A purchasing group for public technical colleges needs a bare frame for a small ducted camera quadcopter. Students fit their own electronics, fly and film indoors, hit walls and furniture, and repair the damage in class. The propellers must be guarded all round at the sides. A bump at walking pace should neither break the guard nor stop a propeller.

The frame is bought by open tender for three years. It must therefore take electronics from several suppliers, and every worn piece must be available singly. Bare circuit boards sit close to its large surfaces, which must not short them.

It must accept:
- motors with M2 holes on a 9 mm circle, or three M1.4 on 6.6 mm
- controllers with M2 holes on 16, 20 or 25.5 mm squares
- a digital video unit, 30 × 29 × 13 mm, with M2 holes on a 20 mm square in its 30 × 29 mm faces
- a 14 mm wide camera on M2 side screws, its tilt set by hand
- an antenna of up to 3 g with a 3.5 mm stem
- a battery 50 mm long, strapped on

| Need | Target or limit |
|---|---|
| Propellers | four, 40 mm |
| Motor axes, measured diagonally | 93 mm |
| Size, to fit the student's case | 155 × 155 × 42 mm |
| Mass of the complete bare frame | 48 g at most |
| Hard landing | 100 times the weight of each 4 g motor and of the 42 g battery |
| Action camera on top | 27 g, at twice its weight in flight |
| Antenna height | adjustable by at least 10 mm |
| Changing a propeller guard | one hexagon key, no soldering |
| Volume | 500 a year |
| Price, with tooling spread over the contract | €45 at most |

The designer's answer:

**What the brief fixes**

A hard landing puts 0.004 × 9.81 × 100 = 4 N on each motor seat. The battery gives 41 N, or about 21 N at each end. Thrust and the action camera load the frame far less. The other hard demands are room between the ducts, 48 g, and guards that students can change.

**1. Four separate ducts on one flat base**

A single moulding with four ducts would save screws, but one torn duct would scrap the frame. I use a flat base plate with four identical ducts screwed to it. The rotor axes lie at x ±36.6 and y ±28.6 mm, which gives the 93 mm diagonal.

Each motor could sit on a free arm. On a 3 × 1.5 mm arm, 4 N at 23 mm gives 92 N·mm and 82 MPa. I run the arm right across the duct into a closed ring instead. Supported at both ends, 46 mm apart, it sees 4 × 46 / 4 = 46 N·mm, or 41 MPa. The ring passes the outer end's 2 N back to the body: 2 × 35 = 70 N·mm over two branches, together 6.8 mm wide, or about 27 MPa on average. It also carries the duct's foot.

**2. Plates that cannot short a board**

Carbon laminate is stiffer and would save about 3 g over both plates, but it conducts and costs more. The short-circuit need and the price decide for glass-epoxy laminate, FR4 without copper, with 345 MPa bending strength. The base is 1.5 mm thick and the top plate 1 mm. Both are drilled and routed, so changing a hole pattern needs no tool.

**3. Fitting the electronics between the guards**

With the foam bumpers on, only 18.5 mm remains between the left and right guards. The video unit cannot lie flat there. Laid higher, it would overhang the duct inlets, whose lips are 22.7 mm apart. Standing on top of the frame it would reach about 58 mm, against a limit of 42 mm.

So it stands on edge between the plates and rises through a window in the top plate. Two nylon hoops hold it, 13.3 mm wide inside, and their tops are 36.6 mm above the ground.

The 25.5 mm controller pattern is turned 45 degrees. Unturned, its hole centres would come within 1.3 mm of the foam, which leaves no room for the board's corners. The 16 and 20 mm squares share the same centre.

**4. A top plate propped behind the battery**

Six stock M2 × 25 aluminium standoffs carry the top plate. The battery's rear end lies just ahead of the video window, where only two rails of 4.25 mm remain. If the plate spanned 77.7 mm from the middle to the rear standoffs, 21 N would give 393 N·mm and about 278 MPa in the rails.

Two small shoulders on the front hoop prop the rails at y = 31 mm. The moment falls to 21 × 46.2 × 6 / 52.2 = 112 N·mm, or 79 MPa. A 1 mm plate is then enough.

**5. Ducts that bend, with foam outside**

A hard plastic duct can crack when it hits a corner. TPU 95A bends and returns. The bore is 42 mm, which leaves 1 mm round the propeller.

The wall is 1.5 mm over the outward 120 degrees, where blows arrive, and 0.8 mm elsewhere. At 1.5 mm all round, each duct would gain about 0.7 × 93 × 13.5 = 880 mm³, or 1 g, and the frame 4 g.

The foam bumper has five teeth on its outward half, reaching 36.8 mm from the rotor axis. Front and rear axes are only 57.3 mm apart, so teeth there would collide. The plain side has a radius of 27.4 mm and leaves 2.5 mm between neighbours.

A screwed boss stands behind each tooth. By estimate, some 26 N there pushes the wall in by the 1 mm of tip clearance; behind a tooth without a boss, about 6 N would. At 1.4 m/s, frame, motors, battery and action camera bring (60 + 16 + 42 + 27) × 1.4² / 2 = 142 N·mm. A wall struck square meets two ducts. Their shortest teeth have 10.4 mm of foam before the boss. Pressed to a fifth, they absorb 2 × 26 × (0.8 × 10.4 + 1) / 2 = 242 N·mm, which leaves some for the electronics. Teeth 5 mm shorter would absorb only 138 N·mm.

**6. Motor leads that stay soldered**

Leads passed through the duct wall would have to be cut to change a duct. Instead they go down through a slotted loop at the arm's root, under the ring, and up through the side window. They lie 0.8 mm deep beside screw heads 1.3 mm deep, so the frame does not land on them.

**7. The two hand adjustments**

The camera turns on one M2 screw in each nylon cheek, and the screws' friction holds the tilt. The cheeks slide over the front standoffs. They are 0.1 mm taller than the standoffs, so the plates clamp them.

The TPU antenna holder slides on the rear standoffs. Its sleeves narrow to 3.8 mm over a 2 mm land, against about 3.98 mm over the hexagon's rounded edges. A 3 g antenna pulls with 2.9 N in a hard landing. The grip is estimated at 15 N or more, still to be tested.

**Making**

- Plates: FR4, drilled and routed. Inside corners are rounded for a small cutter.
- Ducts: injection-moulded TPU with half a degree of draft on the walls. Each duct is symmetrical about its arm, so one mould serves 2,000 a year.
- Bumpers: cut from 13.5 mm EVA foam sheet. One shape serves all four places, because neighbours lie the other way up.
- Cheeks and hoops: PA12 powder prints. At 500 a year of each, this avoids four moulds with side actions. The cheeks' bores are reamed.
- Antenna holder: injection-moulded TPU, with a loose core pin for the tube's bore.
- Bought: 6 standoffs, 12 M2 × 5 frame screws, 24 M2 × 6 thread-forming duct screws, and 4 M2 × 4 screws with nuts for the hoops. All screws take the same key.

**Assembly and service**

1. Stretch a bumper over each duct from its foot, up to the lip.
2. Set the ducts on their rings and screw them from below.
3. Screw the standoffs to the base.
4. Drop the nuts into the hoops and screw the hoops down from below. A builder screws the video unit into both on the bench, after the nuts and before the hoops go down.
5. Slide on the cheeks, with the camera between them, and then the antenna holder.
6. Fit motors and boards, lower the top plate over the hoops and screw it down. Propellers and battery follow.

To change a guard, remove six top screws, the top plate and six duct screws, then lift the guard over the propeller. The rear pair brush the front hoop's shoulders, and the front pair may brush the camera's screw heads; the foam gives the 1 mm needed.

**Check against the brief**

| Target | Verdict |
|---|---|
| Four 40 mm propellers, 93 mm diagonal | Met; 1 mm tip clearance, and a closed wall 16.4 mm high guards each one all round |
| 155 × 155 × 42 mm | Met; about 145 long over the antenna tube, 146 wide and 37 high |
| 48 g | Missed. Plates 17.7, ducts 16.7, foam 8.4, standoffs 3.6, nylon pieces and antenna holder 4.7, screws and nuts 8.5: about 60 g |
| Hard landing | Met by calculation for a flat landing; 41 MPa in the arms and 79 MPa in the top plate, against 345. A landing on edge is to be tested |
| Action camera | Met; 0.53 N between four standoffs gives under 2 MPa |
| Antenna height | Met; 12.5 mm |
| Listed electronics | Met, except that the motor mounting is still open, as said below; the camera has 14.2 mm between the cheeks, and the battery ends 1 mm ahead of the video unit; the antenna stem's fit is to be tested, as the tube's bore tapers from 3.5 to 3.15 mm |
| Camera tilt by hand | Met; one screw each side |
| No shorts from large surfaces | Met; both plates insulate |
| Guard change | Met; one key, no soldering; twelve screws |
| Bump at walking pace | Missed by estimate where furniture strikes one tooth alone; met by estimate on a wall struck square; both to be tested |
| €45 | Not costed; served by FR4, one duct mould, one bumper shape and stock standoffs. Quotes are needed before release, with the duct and holder moulds spread over 1,500 frames |
| Worn pieces singly | Met by construction, as nothing is glued; a priced spares list for the three years is still to be drawn up |

Weak spots:
- **Guard struck on one tooth.** Furniture may strike one tooth alone. Even the middle one, with 11.8 mm of foam before its boss, absorbs only about 26 × (0.8 × 11.8 + 1) / 2 = 136 N·mm, against 142 N·mm before the electronics are aboard. A thicker wall would add to a mass that is already over. Teeth 4 mm longer would still fit the case, but may fold sideways. Before release, runs into a wall and into a furniture edge at walking pace, fully fitted, must settle the teeth's length and the foam's hardness; the model doesn't have that remedy yet.
- **Mass.** Carbon plates would recover less than half of the excess, and would conduct. Even without foam the frame would weigh about 51 g, so the buyer must be asked before release whether about 60 g will do.
- **Motor holes.** Only three of the four M2 places are drilled. Two of the M1.4 holes run into M2 holes, so those screw heads bear on less material. This stays open: motors of both kinds must be mounted and put through the hard landing. If three screws don't hold, the motor pad must grow to take the fourth. If the cut seats don't hold, the base must be drilled for one kind of motor or the other, as four M2 holes always cut into the M1.4 pattern.

design.py (build123d, millimetres) builds the pieces and their assembly, and ends with product, the parts list, where each made piece names the folder of its shop programs. Its other words: bodies: what moves as one, the first standing still; joints: a tree, each at 0 in the pose drawn; holds_by: the pair that keeps a setting, or hand, or load; stops: copies that meet at the end of a range; order: each copy with the way it comes from, and how far; show: about six seconds of the product at work; carries: the load of its use; yearly: how many are made in a year; spec: the ratings, loads, sizes and flows of such a product; tools: tool points with their payload.

FILE: design.py
"""Frame kit of a 93 mm ducted camera quadcopter for 40 mm propellers. The nose points to -y."""

import math

from build123d import *


# The kit is sold bare: motors, propellers, boards, camera, leads and battery are the builder's.

# ---- Rotor pattern
WHEELBASE = 93
DIAGONAL_ANGLE = 38
ROTOR_X = WHEELBASE / 2 * math.cos(math.radians(DIAGONAL_ANGLE))
ROTOR_Y = WHEELBASE / 2 * math.sin(math.radians(DIAGONAL_ANGLE))
ARM_ANGLE = 23.5
PROPELLER_D = 40
TIP_CLEARANCE = 1
BORE_R = PROPELLER_D / 2 + TIP_CLEARANCE

# ---- Screws: M2 button heads after ISO 7380
M2 = 2
M2_PITCH = 0.4
M2_CORE = 1.6
M2_CLEAR, PRINTED_CLEAR = 2.1, 2.2
M2_MEDIUM = 2.4  # ISO 273 medium hole; the bridges shift in it to meet the video unit
HEAD_D, HEAD_H, HEAD_RIM = 3.5, 1.3, 0.3
HEAD_FLAT_D = 1.8
KEY_AF, KEY_DEPTH = 1.3, 0.9
FRAME_SCREW_LENGTH = 5
DUCT_SCREW_LENGTH = 6
BRIDGE_SCREW_LENGTH = 4
NUT_AF, NUT_H, NUT_CHAMFER = 4, 1.6, 0.4  # ISO 4032 M2
PILOT_D = 1.6  # for the ducts' thread-forming screws
LEAD_IN = 0.3  # chamfer at the mouth of sleeves and pilot holes, and on pegs
PRINT_PLAY = 0.3  # between a nylon print and what slides in or past it

# ---- Stack: the frame stands on its screw heads
BOTTOM_T = 1.5
TOP_T = 1
STANDOFF_LENGTH = 25
BOTTOM_Z = HEAD_H
DECK_Z = BOTTOM_Z + BOTTOM_T
TOP_Z = DECK_Z + STANDOFF_LENGTH

# ---- Standoffs: stock M2 x 25 in aluminium, tapped at both ends
STANDOFF_AF, STANDOFF_EDGE_R = 3.5, 0.2
STANDOFF_X = 10
NOSE_Y, MID_Y, TAIL_Y = -47.5, -21.2, 56.5
STANDOFF_CHAMFER_D, STANDOFF_CHAMFER_ANGLE = 3.3, 30
STANDOFF_THREAD, STANDOFF_DRILL, STANDOFF_SINK_D, DRILL_POINT = 5.5, 7.5, 2.3, 118
SLEEVE_BORE = 4  # a round sleeve rides on the standoff's six edges with 0.02 of play, however the hexagon is turned

# ---- Both plates. Outlines and windows are given for x >= 0, and mirrored.
ACCESSORY_D = 2
ACCESSORY_ROWS_Y = (-ROTOR_Y, 23.3)
ACCESSORY_INNER_X, ACCESSORY_OUTER_X = 6, 9.2

# ---- Top plate
TOP_CORNER_R = 0.65
TOP_OUTLINE = [(0, -45.7), (3.6, -45.7), (9.6, -51.4), (12.3, -48.7), (12.3, -40.5), (11.2, -39), (10.5, -31.2), (11.5, -30), (11.5, -23.8),
               (12.3, -22.6), (12.3, -20), (8, -15.8), (8, 6.5), (12.7, 23.5), (12.7, 58.7), (2, 65.5), (0, 65.5)]
TOP_WINDOW_TAIL = [(6.6, 58.2), (4.6, 59.4), (0, 59.4)]  # its front and sides follow the video unit and the bridges
TAIL_HOLE_Y, TAIL_BOSS_R = 61.3, 4.1
LEAD_HOLE_Y, LEAD_HOLE_D = 17.3, 3.8
BATTERY_HOLE_Y, BATTERY_HOLE_D = -18.7, 6
BATTERY_LENGTH = 50  # a 450 mAh pack, strapped over the middle of the rotor pattern
NOSE_HOLE_Y = -41.5
NOSE_TRIANGLE = [(0, -32.2), (-5.3, -42.5), (5.3, -42.5)]
SIDE_TRIANGLE = [(3.8, -32.6), (6.9, -39.6), (6.9, -32.6)]
CHEVRONS = [(-10.1, 3, 3.2), (-3.2, 3, 3.2), (5.1, 3.7, 4.3)]  # y of the tip, half width, depth
CHEVRON_ANGLE = 32

# ---- Bottom plate
BOTTOM_CORNER_R = 0.85
BODY_OUTLINE = [(0, -46.6), (4.2, -46.6), (10, -51.6), (23, -46.5), (23, 46.6), (13.6, 57.2), (11.2, 59), (8, 59), (4.3, 55.2), (0, 55.2)]
RING_R, RING_OFFSET, RING_ROOT_ANGLE = 24, 1, 135  # the ring's outside is set toward the body's end: 4 wide at that root, 2 at its far side
RING_ROOT_R = 5  # blends the ring into the body under the foam
RING_LUG_R = 2.3  # round the ducts' screws and pegs
TIE_X, TIE_W = 54.7, 2.6  # a tie joins the two rings of each side
ARM_W = 3
# A motor's three 30 AWG leads slant down through the loop at the root of its arm, and up into the side window's horn 4 further on.
# They lie 0.8 deep under the ring there, beside a screw head that stands 1.3 deep; the horn leads them out under the foam.
LOOP_START, LOOP_W, LOOP_CHAMFER = 14.6, 8, 1  # from the rotor axis
LOOP_SLOT_START, LOOP_SLOT_LENGTH, LOOP_SLOT_W = 16.5, 3.7, 5.2
PAD_OUTLINE = [(-5, 3.6), (-6.2, 2.5), (-6.2, 0.7), (-3.9, -1.7), (-3.9, -5.1), (-2.6, -6.4), (-0.7, -6.4), (1.5, -3.8), (5, -3.8), (6.3, -2.6), (6.3, 3.6)]
SHAFT_RELIEF_D = 3.6
MOTOR_PCD, MOTOR_HOLE_ANGLES = 9, (-45, -135, 135)  # 11xx motor face: M2 on a 9 mm circle; angles from the arm
SMALL_MOTOR_PCD, SMALL_MOTOR_HOLE_D = 6.6, 1.6  # 08xx and 1102 motor face: three M1.4 on a 6.6 mm circle
BOARD_SQUARES = (16, 20)  # flight controller and analog transmitter, M2
WHOOP_SQUARE = 25.5  # whoop controller, M2, turned 45 degrees
BOARD_BOSS_R = 2.2
KEYHOLE_Y = 16.5  # the rear hole of the whoop square opens into the window before it
NOSE_WINDOW = [(0, -41.5), (2.6, -41.5), (7.2, -38.2), (7.2, -32.6), (3.2, -32.6), (0, -34.7)]
BOARD_WINDOW = [(0, 8.8), (4.9, 8.8), (6.6, 16), (0, 16)]
SIDE_WINDOW = [(15.6, 2.4), (20.4, 2.4), (20.4, 10.4), (16.4, 15.4), (12.2, 13.9), (10, 10)]  # its rear half
TAIL_WINDOW = [(4.6, 37), (11.8, 37), (11.8, 44), (9.5, 46), (4.6, 44)]

# ---- Duct: TPU 95A
DUCT_H = 16.4
DUCT_WALL, GUARD_WALL = 0.8, 1.5  # the second is the wall behind the bumper's teeth
GUARD_ANGLE = 60  # to each side of the arm
LIP_R, LIP_ROUND, LIP_UNDERCUT = 25.3, 1.4, 0.2
LIP_GROOVE_R, LIP_GROOVE_DEPTH = 0.7, 2  # cores the lip out from below
BELL_START, BELL_ANGLE = 10, 45
BELL_WALL_ANGLE = 65  # of the wall's outside where it runs into the lip
DUCT_SCREW_ANGLES = (0, GUARD_ANGLE / 2, GUARD_ANGLE, 180, -GUARD_ANGLE, -GUARD_ANGLE / 2)  # one behind each tooth, where the blows come, and one at the arm's root
DUCT_SCREW_R, BOSS_D, BOSS_H, PILOT_DEPTH = 23, 4, 15.6, 11  # bosses, ribs and guard wall end inside the lip
DUCT_PEG_ANGLES = (120, -120)  # two pegs centre and clock the duct on its ring
PEG_D, PEG_LENGTH, PEG_RIB_W = 2, 1.4, 2.4
FLUTE_D, FLUTE_DEPTH = 4.5, 0.4  # upright band in the bore before each boss and rib
DRAFT = 0.5

# ---- Bumper: EVA foam
BUMPER_H = 13.5
BUMPER_R = 27.4
BUMPER_STRETCH = 0.2  # over the duct's guard wall and ribs; the bosses key it
BUMPER_RELIEF_R, BUMPER_RELIEF_ANGLES = 24.3, (76, 156)  # under the lip, the plain side stands off the duct's thin wall
STANDOFF_NOTCH_D = 4.6  # clears a middle standoff, so that nothing presses the duct toward its propeller
BUMPER_CORNER_R = 0.4
CROWN_R, CROWN_OFFSET = 34.3, 2.5  # circle of the tooth tips, set outward along the arm
TOOTH_PITCH = 30.5
NOTCHES = [(0.5, 30.7, 3.2), (1.5, 31.1, 3.8), (2.5, 31.1, 3.8)]  # place in pitches, radius of the root's centre, half width; they run out past the tips
SCOOP_ANGLES, SCOOP_CENTRE_R, SCOOP_R = (76.5, 84.5), 30.3, 3.4

# ---- Camera cheeks: seat of a 14 mm nano camera, which is screwed between them before they go on and tilts against that friction
CAMERA_W, CAMERA_PLAY = 14, 0.2
CHEEK_T = 2
SLEEVE_D, SLEEVE_H = 7, 5
CHEEK_NIP = 0.1  # the cheek is this much taller than the standoffs; the plates clamp it and its fork springs
CHEEK_H = STANDOFF_LENGTH + CHEEK_NIP
CHEEK_Z = DECK_Z - CHEEK_NIP / 2
PIVOT_Y, PIVOT_Z, PIVOT_BOSS_R = -32.5, 18.5, 5.8
PIVOT_SEAT_D, PIVOT_SEAT_DEPTH = 4.2, 0.5
FORK_Y, FORK_Z, FORK_R, FORK_ROOT = -37.5, 15.5, 2, 3
WEB_FOOT = 7.5  # length of the web's edge on the bottom plate

# ---- Bridges: seat of a 30 x 29 x 13 mm digital video unit with a 20 mm square of M2, standing on edge.
# The unit is screwed into both on the bench, and the three go in and come out as one.
VIDEO_SQUARE, VIDEO_L, VIDEO_H, VIDEO_W = 20, 30, 29, 13
VIDEO_Y, VIDEO_Z = 41, 20.3
VIDEO_SINK_D = 3.8  # head of an ISO 7046 M2
BRIDGE_DEPTH, BRIDGE_EDGE_R = 6, 0.7
BRIDGE_WALL = 1.5
BRIDGE_X = (VIDEO_W + PRINT_PLAY) / 2 + BRIDGE_WALL
BRIDGE_H = VIDEO_Z - DECK_Z + VIDEO_H / 2 + PRINT_PLAY + BRIDGE_WALL
SILL_H = BRIDGE_SCREW_LENGTH - BOTTOM_T
NUT_PLAY = 0.1  # in its hexagon pocket
NUT_Z = SILL_H - NUT_H
FOOT_X, FOOT_SCREW_X = 13.8, 10.6
SILL_SCREW_X = 4.2  # the front bridge has no feet, so that it lifts out between the bumpers
SHOULDER_W, SHOULDER_T = 2, 1  # on the front bridge; they prop the top plate's rails behind the battery

# ---- Antenna holder: TPU 95A
HOLDER_SLEEVE_D, HOLDER_SLEEVE_H = 6.3, 10
HOLDER_GRIP, HOLDER_LAND = 0.2, 2  # the sleeves' bore is this much narrower over a short land, so that a thumb moves it
YOKE_T, YOKE_H, YOKE_ROOT, YOKE_REACH = 2, 4.6, 1, 7.8
TUBE_D, TUBE_BORE, TUBE_LENGTH, TUBE_ANGLE = 7, 3.5, 20, 42
SLIT_W, SLIT_LENGTH = 1.4, 13  # the slit lets the tube spring round an antenna's stem
TUBE_Y, TUBE_Z = 64, 21.2

ON_FLOOR = (Align.CENTER, Align.CENTER, Align.MIN)
STANDOFF_PLACES = [(side * STANDOFF_X, y) for y in (NOSE_Y, MID_Y, TAIL_Y) for side in (-1, 1)]
QUADRANTS = [(1, -1), (-1, -1), (-1, 1), (1, 1)]
FRONT_BRIDGE_Y, REAR_BRIDGE_Y = VIDEO_Y - VIDEO_SQUARE / 2, VIDEO_Y + VIDEO_SQUARE / 2
BRIDGE_SCREW_PLACES = [(side * x, y) for x, y in ((SILL_SCREW_X, FRONT_BRIDGE_Y), (FOOT_SCREW_X, REAR_BRIDGE_Y)) for side in (-1, 1)]
LEAN = math.tan(math.radians(DRAFT))
HOLDER_TRAVEL = STANDOFF_LENGTH - HOLDER_SLEEVE_H - SILL_H


def polar(radius, angle):
    return Vector(radius * math.cos(math.radians(angle)), radius * math.sin(math.radians(angle)))


def both_sides(half):
    """The closed outline whose right half is given; points on the centre line that are no corners drop out."""
    points = half + [(-x, y) for x, y in reversed(half) if x]
    return [p for k, p in enumerate(points) if p[0] or p[1] != points[k - 1][1]]


def anticlockwise(points):
    area = sum(a[0] * b[1] - b[0] * a[1] for a, b in zip(points, points[1:] + points[:1]))
    return points if area > 0 else points[::-1]


def outline(points, mode=Mode.ADD):
    return Polygon(*anticlockwise(points), align=None, mode=mode)


def mirrored(points, sx=-1, sy=1):
    return [(sx * x, sy * y) for x, y in points]


def rotor_place(sx, sy, z=0):
    """A rotor's axis, with x pointing outward along its arm."""
    return Location((sx * ROTOR_X, sy * ROTOR_Y, z), math.degrees(math.atan2(sy * math.sin(math.radians(ARM_ANGLE)), sx * math.cos(math.radians(ARM_ANGLE)))))


def on_rotors(radius, angles):
    """Places round all four rotor axes, at angles from the arm, mirrored from quadrant to quadrant."""
    spots = [Vector(ROTOR_X, ROTOR_Y) + polar(radius, ARM_ANGLE + angle) for angle in angles]
    return [(sx * p.X, sy * p.Y) for sx, sy in QUADRANTS for p in spots]


def round_duct(radius, angles):
    return Locations(*(Location(polar(radius, angle), angle) for angle in angles))


DUCT_BAND_ANGLES = DUCT_SCREW_ANGLES + DUCT_PEG_ANGLES
DUCT_SCREW_PLACES = on_rotors(DUCT_SCREW_R, DUCT_SCREW_ANGLES)


def top_plate_holes():
    """Round holes by diameter."""
    row = (0, ACCESSORY_INNER_X, -ACCESSORY_INNER_X, ACCESSORY_OUTER_X, -ACCESSORY_OUTER_X)
    return {
        ACCESSORY_D: [(x, y) for y in ACCESSORY_ROWS_Y for x in row] + [(side * STANDOFF_X, NOSE_HOLE_Y) for side in (-1, 1)],
        M2_CLEAR: STANDOFF_PLACES,
        LEAD_HOLE_D: [(0, LEAD_HOLE_Y), (0, TAIL_HOLE_Y)],
        BATTERY_HOLE_D: [(0, BATTERY_HOLE_Y)],
    }


def bottom_plate_holes():
    """Round holes by diameter."""
    boards = [(sx * side / 2, sy * side / 2) for side in BOARD_SQUARES for sx, sy in QUADRANTS]
    whoop = [tuple(polar(WHOOP_SQUARE / math.sqrt(2), angle))[:2] for angle in range(0, 360, 90)]
    return {
        SMALL_MOTOR_HOLE_D: on_rotors(SMALL_MOTOR_PCD / 2, (0, 120, 240)) + [(0, KEYHOLE_Y)],
        ACCESSORY_D: [(x, y) for y in ACCESSORY_ROWS_Y for x in (0, ACCESSORY_INNER_X, -ACCESSORY_INNER_X)],
        M2_CLEAR: STANDOFF_PLACES + boards + whoop + on_rotors(DUCT_SCREW_R, DUCT_BAND_ANGLES) + on_rotors(MOTOR_PCD / 2, MOTOR_HOLE_ANGLES),
        M2_MEDIUM: BRIDGE_SCREW_PLACES,
        SHAFT_RELIEF_D: on_rotors(0, (0,)),
    }


def top_plate_profile():
    """A waisted strip: action camera seat at the nose, battery seat between, window for the video unit at the tail."""
    side, front, back = BRIDGE_X + PRINT_PLAY, VIDEO_Y - VIDEO_L / 2 - PRINT_PLAY, REAR_BRIDGE_Y + BRIDGE_DEPTH / 2 + PRINT_PLAY
    with BuildSketch() as profile:
        outline(both_sides(TOP_OUTLINE))
        outline(both_sides([(0, front), (side, front), (side, back), *TOP_WINDOW_TAIL]), Mode.SUBTRACT)
        with Locations((0, TAIL_HOLE_Y)):
            Circle(TAIL_BOSS_R)
        for points in (NOSE_TRIANGLE, SIDE_TRIANGLE, mirrored(SIDE_TRIANGLE)):
            outline(points, Mode.SUBTRACT)
        for tip, half, depth in CHEVRONS:
            rise = half * math.tan(math.radians(CHEVRON_ANGLE))
            outline(both_sides([(0, tip), (half, tip + rise), (half, tip + rise + depth), (0, tip + depth)]), Mode.SUBTRACT)
        fillet(profile.vertices(), TOP_CORNER_R)
    return profile.sketch


def make_top_plate():
    with BuildPart() as plate:
        extrude(top_plate_profile(), TOP_T)
        for diameter, places in top_plate_holes().items():
            with Locations(*places):
                Hole(diameter / 2)
    return plate.part


def rotor_ring_profile():
    """Ring, arm, wire loop and motor pad of the rear left rotor, about its axis."""
    with BuildSketch() as profile:
        with Locations(polar(RING_OFFSET, RING_ROOT_ANGLE)):
            Circle(RING_R)
        with round_duct(DUCT_SCREW_R, [ARM_ANGLE + angle for angle in DUCT_BAND_ANGLES]):
            Circle(RING_LUG_R)
        Circle(BORE_R, mode=Mode.SUBTRACT)
        outline(PAD_OUTLINE)
        with Locations(Rotation(0, 0, ARM_ANGLE + 180)):
            Rectangle(2 * DUCT_SCREW_R, ARM_W)
            loop = [(LOOP_START, LOOP_W / 2 - LOOP_CHAMFER), (LOOP_START + LOOP_CHAMFER, LOOP_W / 2), (DUCT_SCREW_R, LOOP_W / 2)]
            outline(loop + mirrored(loop[::-1], 1, -1))
            with Locations((LOOP_SLOT_START + LOOP_SLOT_LENGTH / 2, 0)):
                Rectangle(LOOP_SLOT_LENGTH, LOOP_SLOT_W, mode=Mode.SUBTRACT)
    return profile.sketch


def bottom_plate_profile():
    """The body, four rings under the ducts, and a tie between the rings of each side."""
    root = Vector(ROTOR_X, ROTOR_Y) + polar(RING_R + RING_OFFSET, RING_ROOT_ANGLE)
    side_window = SIDE_WINDOW + mirrored(SIDE_WINDOW[::-1], 1, -1)
    with BuildSketch() as rings:
        add(rotor_ring_profile().moved(Location((ROTOR_X, ROTOR_Y))))
        mirror(about=Plane.XZ)
        mirror(about=Plane.YZ)
    with BuildSketch() as profile:
        outline(both_sides(BODY_OUTLINE))
        with GridLocations(2 * TIE_X, 0, 2, 1):
            Rectangle(TIE_W, 2 * (ROTOR_Y - math.sqrt(DUCT_SCREW_R ** 2 - (TIE_X + TIE_W / 2 - ROTOR_X) ** 2)))
        with GridLocations(2 * ROTOR_X, 2 * ROTOR_Y, 2, 2):
            Circle(DUCT_SCREW_R, mode=Mode.SUBTRACT)
        add(rings.sketch)
        for points in (both_sides(NOSE_WINDOW), both_sides(BOARD_WINDOW), mirrored(both_sides(BOARD_WINDOW), 1, -1),
                       side_window, mirrored(side_window), TAIL_WINDOW, mirrored(TAIL_WINDOW)):
            outline(points, Mode.SUBTRACT)
        with GridLocations(max(BOARD_SQUARES), max(BOARD_SQUARES), 2, 2):
            Circle(BOARD_BOSS_R)
        roots = [profile.vertices().sort_by_distance((sx * root.X, sy * root.Y))[0] for sx, sy in QUADRANTS]
        corners = [corner for corner in profile.vertices() if corner not in roots]
        fillet(corners, BOTTOM_CORNER_R)
        fillet([profile.vertices().sort_by_distance(corner)[0] for corner in roots], RING_ROOT_R)
    return profile.sketch


def make_bottom_plate():
    with BuildPart() as plate:
        extrude(bottom_plate_profile(), BOTTOM_T)
        for diameter, places in bottom_plate_holes().items():
            with Locations(*places):
                Hole(diameter / 2)
    return plate.part


def make_duct():
    """About the rotor axis, its foot at z = 0, the guard wall toward +x."""
    lip_centre = Vector(LIP_R - LIP_ROUND, DUCT_H - LIP_ROUND)
    mouth = lip_centre + polar(LIP_ROUND, 90 + BELL_ANGLE)
    groove = Vector(lip_centre.X - LIP_UNDERCUT, BUMPER_H + LIP_GROOVE_DEPTH - LIP_GROOVE_R)
    guard_r, rib_r = BORE_R + GUARD_WALL, BUMPER_RELIEF_R + BUMPER_STRETCH
    with BuildPart() as duct:
        with BuildSketch(Plane.XZ):
            with BuildLine():
                lip = RadiusArc(mouth, (LIP_R, lip_centre.Y), LIP_ROUND)
                rim = Polyline(lip @ 1, (LIP_R - LIP_UNDERCUT, BUMPER_H), (groove.X + LIP_GROOVE_R + LIP_UNDERCUT / 2, BUMPER_H), groove + Vector(LIP_GROOVE_R, 0))
                hollow = TangentArc(rim @ 1, groove + polar(LIP_GROOVE_R, 90 + BELL_WALL_ANGLE), tangent=rim % 1)
                wall = Line((BORE_R + DUCT_WALL, 0), (BORE_R + DUCT_WALL + LEAN * BELL_START, BELL_START))
                Spline(wall @ 1, hollow @ 1, tangents=(wall % 1, -(hollow % 1)))
                Polyline(wall @ 0, (0, 0), (0, mouth.Y), mouth)
            make_face()
        revolve(axis=Axis.Z)
        with BuildSketch(Plane.XZ.rotated((0, 0, -GUARD_ANGLE))):
            outline([(BORE_R, 0), (guard_r, 0), (guard_r + LEAN * BOSS_H, BOSS_H), (BORE_R, BOSS_H)])
        revolve(axis=Axis.Z, revolution_arc=2 * GUARD_ANGLE)
        with round_duct(DUCT_SCREW_R, DUCT_SCREW_ANGLES):
            Cone(BOSS_D / 2, BOSS_D / 2 + LEAN * BOSS_H, BOSS_H, align=ON_FLOOR)
        with BuildSketch(), round_duct(rib_r, DUCT_PEG_ANGLES):
            SlotOverall(2 * (rib_r - BORE_R), PEG_RIB_W, align=(Align.MAX, Align.CENTER))
        extrude(amount=BOSS_H, taper=-DRAFT)
        with Locations((0, 0, -PEG_LENGTH)), round_duct(DUCT_SCREW_R, DUCT_PEG_ANGLES):
            Cylinder(PEG_D / 2, PEG_LENGTH, align=ON_FLOOR)
        chamfer(duct.edges().group_by(Axis.Z)[0], LEAD_IN)
        with BuildSketch(Plane.XZ):
            with BuildLine():
                throat = Line((BORE_R, 0), (BORE_R + LEAN * BELL_START, BELL_START))
                Spline(throat @ 1, mouth, tangents=(throat % 1, polar(1, BELL_ANGLE)))
                Polyline(mouth, (mouth.X, DUCT_H), (0, DUCT_H), (0, 0), throat @ 0)
            make_face()
        revolve(axis=Axis.Z, mode=Mode.SUBTRACT)
        with round_duct(BORE_R + FLUTE_DEPTH - FLUTE_D / 2, DUCT_BAND_ANGLES):
            Cone(FLUTE_D / 2, FLUTE_D / 2 + LEAN * DUCT_H, DUCT_H, align=ON_FLOOR, mode=Mode.SUBTRACT)
        with round_duct(DUCT_SCREW_R, DUCT_SCREW_ANGLES):
            Cylinder(PILOT_D / 2, PILOT_DEPTH, align=ON_FLOOR, mode=Mode.SUBTRACT)
            Cone(PILOT_D / 2 + LEAD_IN, PILOT_D / 2, LEAD_IN, align=ON_FLOOR, mode=Mode.SUBTRACT)
    return duct.part


def bumper_profile():
    """Five teeth on the outward half, the middle one on +x. As it lies on the front left duct; its neighbours lie the other way up."""
    bore_r = BORE_R + GUARD_WALL - BUMPER_STRETCH
    first, last = BUMPER_RELIEF_ANGLES
    with BuildSketch() as profile:
        with Locations((CROWN_OFFSET, 0)):
            Circle(CROWN_R)
        split(bisect_by=Plane.YZ.offset(polar(SCOOP_CENTRE_R, SCOOP_ANGLES[0]).X))
        Circle(BUMPER_R)
        for side in (-1, 1):
            for place, centre, radius in NOTCHES:
                SlotArc(Line(*(polar(r, side * place * TOOTH_PITCH) for r in (centre, CROWN_R + radius)), mode=Mode.PRIVATE), 2 * radius, mode=Mode.SUBTRACT)
            SlotArc(Line(*(polar(SCOOP_CENTRE_R, side * angle) for angle in SCOOP_ANGLES), mode=Mode.PRIVATE), 2 * SCOOP_R, mode=Mode.SUBTRACT)
            SlotArc(CenterArc((0, 0), bore_r, side * first, side * (last - first), mode=Mode.PRIVATE), 2 * (BUMPER_RELIEF_R - bore_r), mode=Mode.SUBTRACT)
        Circle(bore_r, mode=Mode.SUBTRACT)
        with round_duct(DUCT_SCREW_R, DUCT_SCREW_ANGLES):
            Circle(BOSS_D / 2, mode=Mode.SUBTRACT)
        with Locations(Vector(STANDOFF_X - ROTOR_X, MID_Y + ROTOR_Y).rotate(Axis.Z, ARM_ANGLE)):
            Circle(STANDOFF_NOTCH_D / 2, mode=Mode.SUBTRACT)
        fillet(profile.vertices().filter_by(lambda corner: corner.X > 0 and Vector(corner).length > CROWN_R), BUMPER_CORNER_R)
    return profile.sketch


def make_bumper():
    with BuildPart() as bumper:
        extrude(bumper_profile(), BUMPER_H)
    return bumper.part


def bumper_place(sx, sy):
    turned_over = Location((0, 0, BUMPER_H), (180, 0, 0))
    return rotor_place(sx, sy, DECK_Z) * (turned_over if sx == sy else Location())


def make_standoff():
    corner_r = STANDOFF_AF / math.sqrt(3)
    drop = (corner_r - STANDOFF_CHAMFER_D / 2) * math.tan(math.radians(STANDOFF_CHAMFER_ANGLE))
    point = M2_CORE / 2 / math.tan(math.radians(DRILL_POINT / 2))
    with BuildPart() as standoff:
        with BuildSketch() as hexagon:
            RegularPolygon(corner_r, 6)
            fillet(hexagon.vertices(), STANDOFF_EDGE_R)
        extrude(amount=STANDOFF_LENGTH / 2)
        with BuildSketch(Plane.XZ):
            outline([(STANDOFF_CHAMFER_D / 2, 0), (2 * corner_r - STANDOFF_CHAMFER_D / 2, 0), (2 * corner_r - STANDOFF_CHAMFER_D / 2, 2 * drop)])
            outline([(0, 0), (STANDOFF_SINK_D / 2, 0), (M2 / 2, (STANDOFF_SINK_D - M2) / 2), (M2 / 2, STANDOFF_THREAD), (M2_CORE / 2, STANDOFF_THREAD),
                     (M2_CORE / 2, STANDOFF_DRILL), (0, STANDOFF_DRILL + point)])
        revolve(axis=Axis.Z, mode=Mode.SUBTRACT)
        mirror(about=Plane.XY.offset(STANDOFF_LENGTH / 2))
    return standoff.part


def make_left_cheek():
    """About the axis of its standoff. Two sleeves carry a forked web with the camera's pivot."""
    pivot = Vector(PIVOT_Y - NOSE_Y, PIVOT_Z - CHEEK_Z)
    inner = (CAMERA_W + CAMERA_PLAY) / 2 - STANDOFF_X
    upper = CHEEK_H - SLEEVE_H

    def tangent(start, side):
        away = Vector(start) - pivot
        return pivot + polar(PIVOT_BOSS_R, math.degrees(math.atan2(away.Y, away.X) + side * math.acos(PIVOT_BOSS_R / away.length)))

    with BuildPart() as cheek:
        with BuildSketch(Plane.YZ.offset(inner)) as web:
            with BuildLine():
                edge = Polyline(tangent((FORK_ROOT, CHEEK_H), -1), (FORK_ROOT, CHEEK_H), (0, CHEEK_H), (0, upper), (FORK_ROOT, upper), (FORK_Y - NOSE_Y, FORK_Z - CHEEK_Z),
                                (FORK_ROOT, SLEEVE_H), (0, SLEEVE_H), (0, 0), (WEB_FOOT, 0), tangent((WEB_FOOT, 0), 1))
                ThreePointArc(edge @ 0, pivot + Vector(PIVOT_BOSS_R, 0), edge @ 1)
            make_face()
            fillet(web.vertices().sort_by_distance((FORK_Y - NOSE_Y, FORK_Z - CHEEK_Z))[0], FORK_R)
        extrude(amount=CHEEK_T, dir=(1, 0, 0))
        with Locations((0, 0, 0), (0, 0, upper)):
            Cylinder(SLEEVE_D / 2, SLEEVE_H, align=ON_FLOOR)
            Cylinder(SLEEVE_BORE / 2, SLEEVE_H, align=ON_FLOOR, mode=Mode.SUBTRACT)
            Cone(SLEEVE_BORE / 2 + LEAD_IN, SLEEVE_BORE / 2, LEAD_IN, align=ON_FLOOR, mode=Mode.SUBTRACT)
        with Locations(Plane.YZ.offset(inner + CHEEK_T)), Locations(pivot):
            CounterBoreHole(PRINTED_CLEAR / 2, PIVOT_SEAT_D / 2, PIVOT_SEAT_DEPTH)
    return cheek.part


def make_right_cheek():
    return mirror(make_left_cheek(), Plane.YZ)


def bridge_hoop(screw_x, foot_x=None):
    """A closed hoop; it rises through the top plate's window, which backs it sideways. Two sunk nuts clamp it to the bottom plate."""
    with BuildPart() as bridge:
        Box(2 * BRIDGE_X, BRIDGE_DEPTH, BRIDGE_H, align=ON_FLOOR)
        fillet(bridge.edges().filter_by_position(Axis.Z, SILL_H, BRIDGE_H), BRIDGE_EDGE_R)
        if foot_x:
            Box(2 * foot_x, BRIDGE_DEPTH, SILL_H, align=ON_FLOOR)
        with Locations((0, 0, SILL_H)):
            Box(VIDEO_W + PRINT_PLAY, BRIDGE_DEPTH, BRIDGE_H - SILL_H - BRIDGE_WALL, align=ON_FLOOR, mode=Mode.SUBTRACT)
        for side in (-1, 1):
            leg = Plane((side * BRIDGE_X, 0, VIDEO_Z - DECK_Z), x_dir=(0, 0, 1), z_dir=(side, 0, 0))
            with Locations(leg), GridLocations(VIDEO_SQUARE, 0, 2, 1):
                CounterSinkHole(PRINTED_CLEAR / 2, VIDEO_SINK_D / 2, BRIDGE_WALL, 90)
        with GridLocations(2 * screw_x, 0, 2, 1):
            Cylinder(PRINTED_CLEAR / 2, SILL_H, align=ON_FLOOR, mode=Mode.SUBTRACT)
        with BuildSketch(Plane.XY.offset(NUT_Z)), GridLocations(2 * screw_x, 0, 2, 1):
            RegularPolygon((NUT_AF + NUT_PLAY) / 2, 6, major_radius=False)
        extrude(amount=NUT_H, mode=Mode.SUBTRACT)
    return bridge.part


def make_front_bridge():
    hoop = bridge_hoop(SILL_SCREW_X)
    under = STANDOFF_LENGTH - SHOULDER_T
    shoulder = [(BRIDGE_X, under - SHOULDER_W), (BRIDGE_X + SHOULDER_W, under), (BRIDGE_X + SHOULDER_W, STANDOFF_LENGTH), (BRIDGE_X, STANDOFF_LENGTH)]
    with BuildPart() as bridge:
        add(hoop)
        with BuildSketch(Plane.XZ):
            outline(shoulder)
            outline(mirrored(shoulder))
        extrude(amount=BRIDGE_DEPTH / 2 - BRIDGE_EDGE_R, both=True)
    return bridge.part


def make_rear_bridge():
    return bridge_hoop(FOOT_SCREW_X, FOOT_X)


# The tube's lower end in the holder, with z along the tube and -y toward its slit.
TUBE_PLANE = Plane((0, TUBE_Y - TAIL_Y, TUBE_Z - TOP_Z), x_dir=(1, 0, 0), z_dir=Vector(0, 1, 0).rotate(Axis.X, TUBE_ANGLE))


def on_tube(up, along):
    """y and z in the holder of a point on the tube's middle plane."""
    point = TUBE_PLANE.from_local_coords((0, -up, along))
    return point.Y, point.Z


def make_antenna_holder():
    """About the middle between its sleeves, with their top at z = 0. Sleeves and yoke are widest level with the tube's heel."""
    heel, root = on_tube(TUBE_D / 2, 0), on_tube(0, 0)
    waist, foot = heel[1], -HOLDER_SLEEVE_H
    outside, bore, land = HOLDER_SLEEVE_D / 2, SLEEVE_BORE / 2, (SLEEVE_BORE - HOLDER_GRIP) / 2
    mouth = bore + LEAN * (HOLDER_SLEEVE_H - HOLDER_LAND)
    with BuildSketch(Plane.XY.offset(waist)) as yoke:
        for side in (-1, 1):
            SlotArc(Line((side * STANDOFF_X, YOKE_ROOT), (0, YOKE_REACH), mode=Mode.PRIVATE), YOKE_T)
    with BuildPart() as holder:
        # A gusset flush with the tube's lower end fills the wedge between yoke and tube
        extrude(yoke.sketch, waist - root[1], dir=(0, 0, -1))
        split(bisect_by=TUBE_PLANE)
        extrude(yoke.sketch, YOKE_H + waist, dir=(0, 0, -1))
        extrude(yoke.sketch, -waist, taper=DRAFT)
        with BuildSketch(TUBE_PLANE):
            Circle(TUBE_D / 2)
        extrude(amount=TUBE_LENGTH)
        with Locations(TUBE_PLANE):
            Cone(TUBE_BORE / 2 - LEAN * TUBE_LENGTH, TUBE_BORE / 2, TUBE_LENGTH, align=ON_FLOOR, mode=Mode.SUBTRACT)
        with BuildSketch(TUBE_PLANE.offset(TUBE_LENGTH)):
            Rectangle(SLIT_W, TUBE_D, align=(Align.CENTER, Align.MAX))
        extrude(amount=-SLIT_LENGTH, mode=Mode.SUBTRACT)
        for x in (-STANDOFF_X, STANDOFF_X):
            upright, axis = Plane.XZ.shift_origin((x, 0, 0)), Axis((x, 0, 0), (0, 0, 1))
            with BuildSketch(upright):
                outline([(0, 0), (outside + LEAN * waist, 0), (outside, waist), (outside - LEAN * (waist - foot), foot), (0, foot)])
            revolve(axis=axis)
            with BuildSketch(upright):
                outline([(0, 0), (land, 0), (land, -HOLDER_LAND), (bore, -HOLDER_LAND - LEAD_IN), (mouth, foot + LEAD_IN), (mouth + LEAD_IN, foot), (0, foot)])
            revolve(axis=axis, mode=Mode.SUBTRACT)
    return holder.part


def button_screw(length):
    with BuildPart() as screw:
        with BuildSketch(Plane.XZ):
            with BuildLine():
                Polyline((HEAD_FLAT_D / 2, HEAD_H), (0, HEAD_H), (0, -length), (M2_CORE / 2, -length), (M2 / 2, M2_PITCH / 2 - length), (M2 / 2, 0), (HEAD_D / 2, 0), (HEAD_D / 2, HEAD_RIM))
                RadiusArc((HEAD_FLAT_D / 2, HEAD_H), (HEAD_D / 2, HEAD_RIM), HEAD_D / 2)
            make_face()
        revolve(axis=Axis.Z)
        with BuildSketch(Plane.XY.offset(HEAD_H)):
            RegularPolygon(KEY_AF / 2, 6, major_radius=False)
        extrude(amount=-KEY_DEPTH, mode=Mode.SUBTRACT)
    return screw.part


def make_nut():
    with BuildPart() as nut:
        Cylinder(NUT_AF / 2 + NUT_CHAMFER, NUT_H, align=ON_FLOOR)
        chamfer(nut.edges().filter_by(GeomType.CIRCLE), NUT_CHAMFER)
        with BuildSketch():
            RegularPolygon(NUT_AF / 2, 6, major_radius=False)
            Circle(M2 / 2, mode=Mode.SUBTRACT)
        extrude(amount=NUT_H, mode=Mode.INTERSECT)
    return nut.part


if __name__ == "__main__":
    duct, bumper, standoff, nut = make_duct(), make_bumper(), make_standoff(), make_nut()
    frame_screw, duct_screw, bridge_screw = (button_screw(length) for length in (FRAME_SCREW_LENGTH, DUCT_SCREW_LENGTH, BRIDGE_SCREW_LENGTH))
    assembly = Compound(children=[
        Location((0, 0, BOTTOM_Z)) * make_bottom_plate(),  # Bottom plate-1
        Location((0, 0, TOP_Z)) * make_top_plate(),  # Top plate-1
        *[rotor_place(sx, sy, DECK_Z) * duct for sx, sy in QUADRANTS],  # Duct
        *[bumper_place(sx, sy) * bumper for sx, sy in QUADRANTS],  # Bumper
        *[Location((x, y, DECK_Z)) * standoff for x, y in STANDOFF_PLACES],  # Standoff
        Location((STANDOFF_X, NOSE_Y, CHEEK_Z)) * make_left_cheek(),  # Left cheek-1
        Location((-STANDOFF_X, NOSE_Y, CHEEK_Z)) * make_right_cheek(),  # Right cheek-1
        Location((0, FRONT_BRIDGE_Y, DECK_Z)) * make_front_bridge(),  # Front bridge-1
        Location((0, REAR_BRIDGE_Y, DECK_Z)) * make_rear_bridge(),  # Rear bridge-1
        Location((0, TAIL_Y, TOP_Z)) * make_antenna_holder(),  # Antenna holder-1
        *[Location((x, y, BOTTOM_Z), (180, 0, 0)) * frame_screw for x, y in STANDOFF_PLACES],  # Frame screw
        *[Location((x, y, TOP_Z + TOP_T)) * frame_screw for x, y in STANDOFF_PLACES],  # Frame screw
        *[Location((x, y, BOTTOM_Z), (180, 0, 0)) * duct_screw for x, y in DUCT_SCREW_PLACES],  # Duct screw
        *[Location((x, y, BOTTOM_Z), (180, 0, 0)) * bridge_screw for x, y in BRIDGE_SCREW_PLACES],  # Bridge screw
        *[Location((x, y, DECK_Z + NUT_Z)) * nut for x, y in BRIDGE_SCREW_PLACES],  # Bridge nut
    ])


def copies(name, first, last):
    return [f"{name}-{n}" for n in range(first, last + 1)]


def bought_screw(kind, length, pitch):
    return {"bought": f"{kind} M2x{length}, button head, hexagon socket", "material": "bolt steel 23MnB4", "finish": "blackened steel",
            "threads": [{"male": True, "d": M2, "pitch": pitch, "from": [0, 0, 0], "to": [0, 0, -length]}]}


UP, DOWN = [0, 0, 1], [0, 0, -1]
ORANGE, CARBON, BLACK_NYLON = "#f07c0c plastic", "#262729 plastic", "#232324 plastic"
NUTS = {"Front bridge-1": copies("Bridge nut", 1, 2), "Rear bridge-1": copies("Bridge nut", 3, 4)}

product = {
    "name": "Cinewhoop FPV frame, 93 mm, with ducts for 40 mm propellers",
    "yearly": 500,
    "pieces": {
        "Bottom plate": {"folder": "bottom_plate", "material": "FR4", "finish": CARBON},
        "Top plate": {"folder": "top_plate", "material": "FR4", "finish": CARBON},
        "Duct": {"folder": "duct", "material": "TPU", "finish": ORANGE},
        "Bumper": {"folder": "bumper", "material": "foam", "finish": "#1f1f20 foam"},
        "Standoff": {"bought": f"hexagon standoff M2 x {STANDOFF_LENGTH}, female-female, {STANDOFF_AF} across flats, aluminium", "material": "aluminium 6061-T6", "finish": "black anodised",
                     "threads": [{"male": False, "d": M2, "pitch": M2_PITCH, "from": [0, 0, end], "to": [0, 0, abs(end - STANDOFF_THREAD)]} for end in (0, STANDOFF_LENGTH)]},
        "Left cheek": {"folder": "left_cheek", "material": "PA12", "finish": BLACK_NYLON},
        "Right cheek": {"folder": "right_cheek", "material": "PA12", "finish": BLACK_NYLON},
        "Front bridge": {"folder": "front_bridge", "material": "PA12", "finish": BLACK_NYLON},
        "Rear bridge": {"folder": "rear_bridge", "material": "PA12", "finish": BLACK_NYLON},
        "Antenna holder": {"folder": "antenna_holder", "material": "TPU", "finish": ORANGE},
        "Frame screw": bought_screw("machine screw with locking patch", FRAME_SCREW_LENGTH, M2_PITCH),
        "Duct screw": bought_screw("thread-forming screw", DUCT_SCREW_LENGTH, -M2_PITCH),
        "Bridge screw": bought_screw("machine screw with locking patch", BRIDGE_SCREW_LENGTH, M2_PITCH),
        "Bridge nut": {"bought": "ISO4032 M2", "material": "cold-heading steel C10C", "finish": "blackened steel"},
    },
    "bodies": {"frame": ["Bottom plate-1"], "antenna holder": ["Antenna holder-1"]},
    # The holder is pushed along the rear standoffs by hand, from the top plate down to the rear bridge's feet, and its stretched lands keep it there.
    "joints": [{"name": "antenna height", "type": "slide", "on": "frame", "moves": "antenna holder", "at": [0, TAIL_Y, TOP_Z], "axis": UP,
                "range": [-HOLDER_TRAVEL, 0], "holds_by": ["Antenna holder-1", "Standoff-5"]}],
    "stops": [{"joint": "antenna height", "at": 0, "between": ["Antenna holder-1", "Top plate-1"]},
              {"joint": "antenna height", "at": -HOLDER_TRAVEL, "between": ["Antenna holder-1", "Rear bridge-1"]}],
    "order": [
        {"put": ["Bottom plate-1"]},
        *[step for n in range(1, 5) for step in (
            {"group": f"guard {n}", "steps": [{"put": [f"Duct-{n}"]}, {"put": [f"Bumper-{n}"], "from": DOWN, "travel": 20}]},
            {"put": [f"@guard {n}"], "from": UP, "travel": 40},
            {"put": copies("Duct screw", (n - 1) * len(DUCT_SCREW_ANGLES) + 1, n * len(DUCT_SCREW_ANGLES)), "from": DOWN, "travel": 10})],
        {"put": copies("Standoff", 1, 6), "from": UP, "travel": 40},
        {"put": copies("Frame screw", 1, 6), "from": DOWN, "travel": 10},
        *[step for bridge, nuts in NUTS.items() for step in (
            {"group": f"{bridge} with nuts", "steps": [{"put": [bridge]}, {"put": nuts, "path": [[0, 0, 3], [0, -10, 0]]}]},
            {"put": [f"@{bridge} with nuts"], "from": UP, "travel": 40})],
        {"put": copies("Bridge screw", 1, 4), "from": DOWN, "travel": 10},
        {"put": ["Left cheek-1", "Right cheek-1"], "from": UP, "travel": 30},
        {"put": ["Antenna holder-1"], "from": UP, "travel": 25},
        {"put": ["Top plate-1"], "from": UP, "travel": 15},
        {"put": copies("Frame screw", 7, 12), "from": UP, "travel": 10},
    ],
    "show": [{"move": {"antenna height": -HOLDER_TRAVEL}, "seconds": 2.5}, {"move": {"antenna height": -HOLDER_TRAVEL / 2}, "seconds": 1.5},
             {"move": {"antenna height": 0}, "seconds": 2}],
    # A 27 g action camera sits on the nose, and a 42 g battery on the waist; full thrust doubles their weight.
    "tools": [{"on": "Top plate-1", "at": [0, (NOSE_Y + MID_Y) / 2, TOP_Z + TOP_T], "payload_kg": 0.027}],
    "carries": [{"on": ["Top plate-1"], "newtons": 1.4}],
    "spec": {
        "grams": 48,
        "mates": [["Bottom plate-1", f"PCD {MOTOR_PCD}"], ["Bottom plate-1", f"PCD {SMALL_MOTOR_PCD}"],
                  *[["Bottom plate-1", f"holes {side}"] for side in (*BOARD_SQUARES, WHOOP_SQUARE)]],
        # A hard landing: 100 times the weight of each 4 g motor, and of the battery, which bears on its two ends.
        "loads": [*[{"on": "Bottom plate-1", "newtons": 4, "way": DOWN, "at": [sx * ROTOR_X, sy * ROTOR_Y, DECK_Z]} for sx, sy in QUADRANTS],
                  *[{"on": "Top plate-1", "newtons": 21, "way": DOWN, "at": [0, end * BATTERY_LENGTH / 2, TOP_Z + TOP_T]} for end in (-1, 1)]],
    },
}
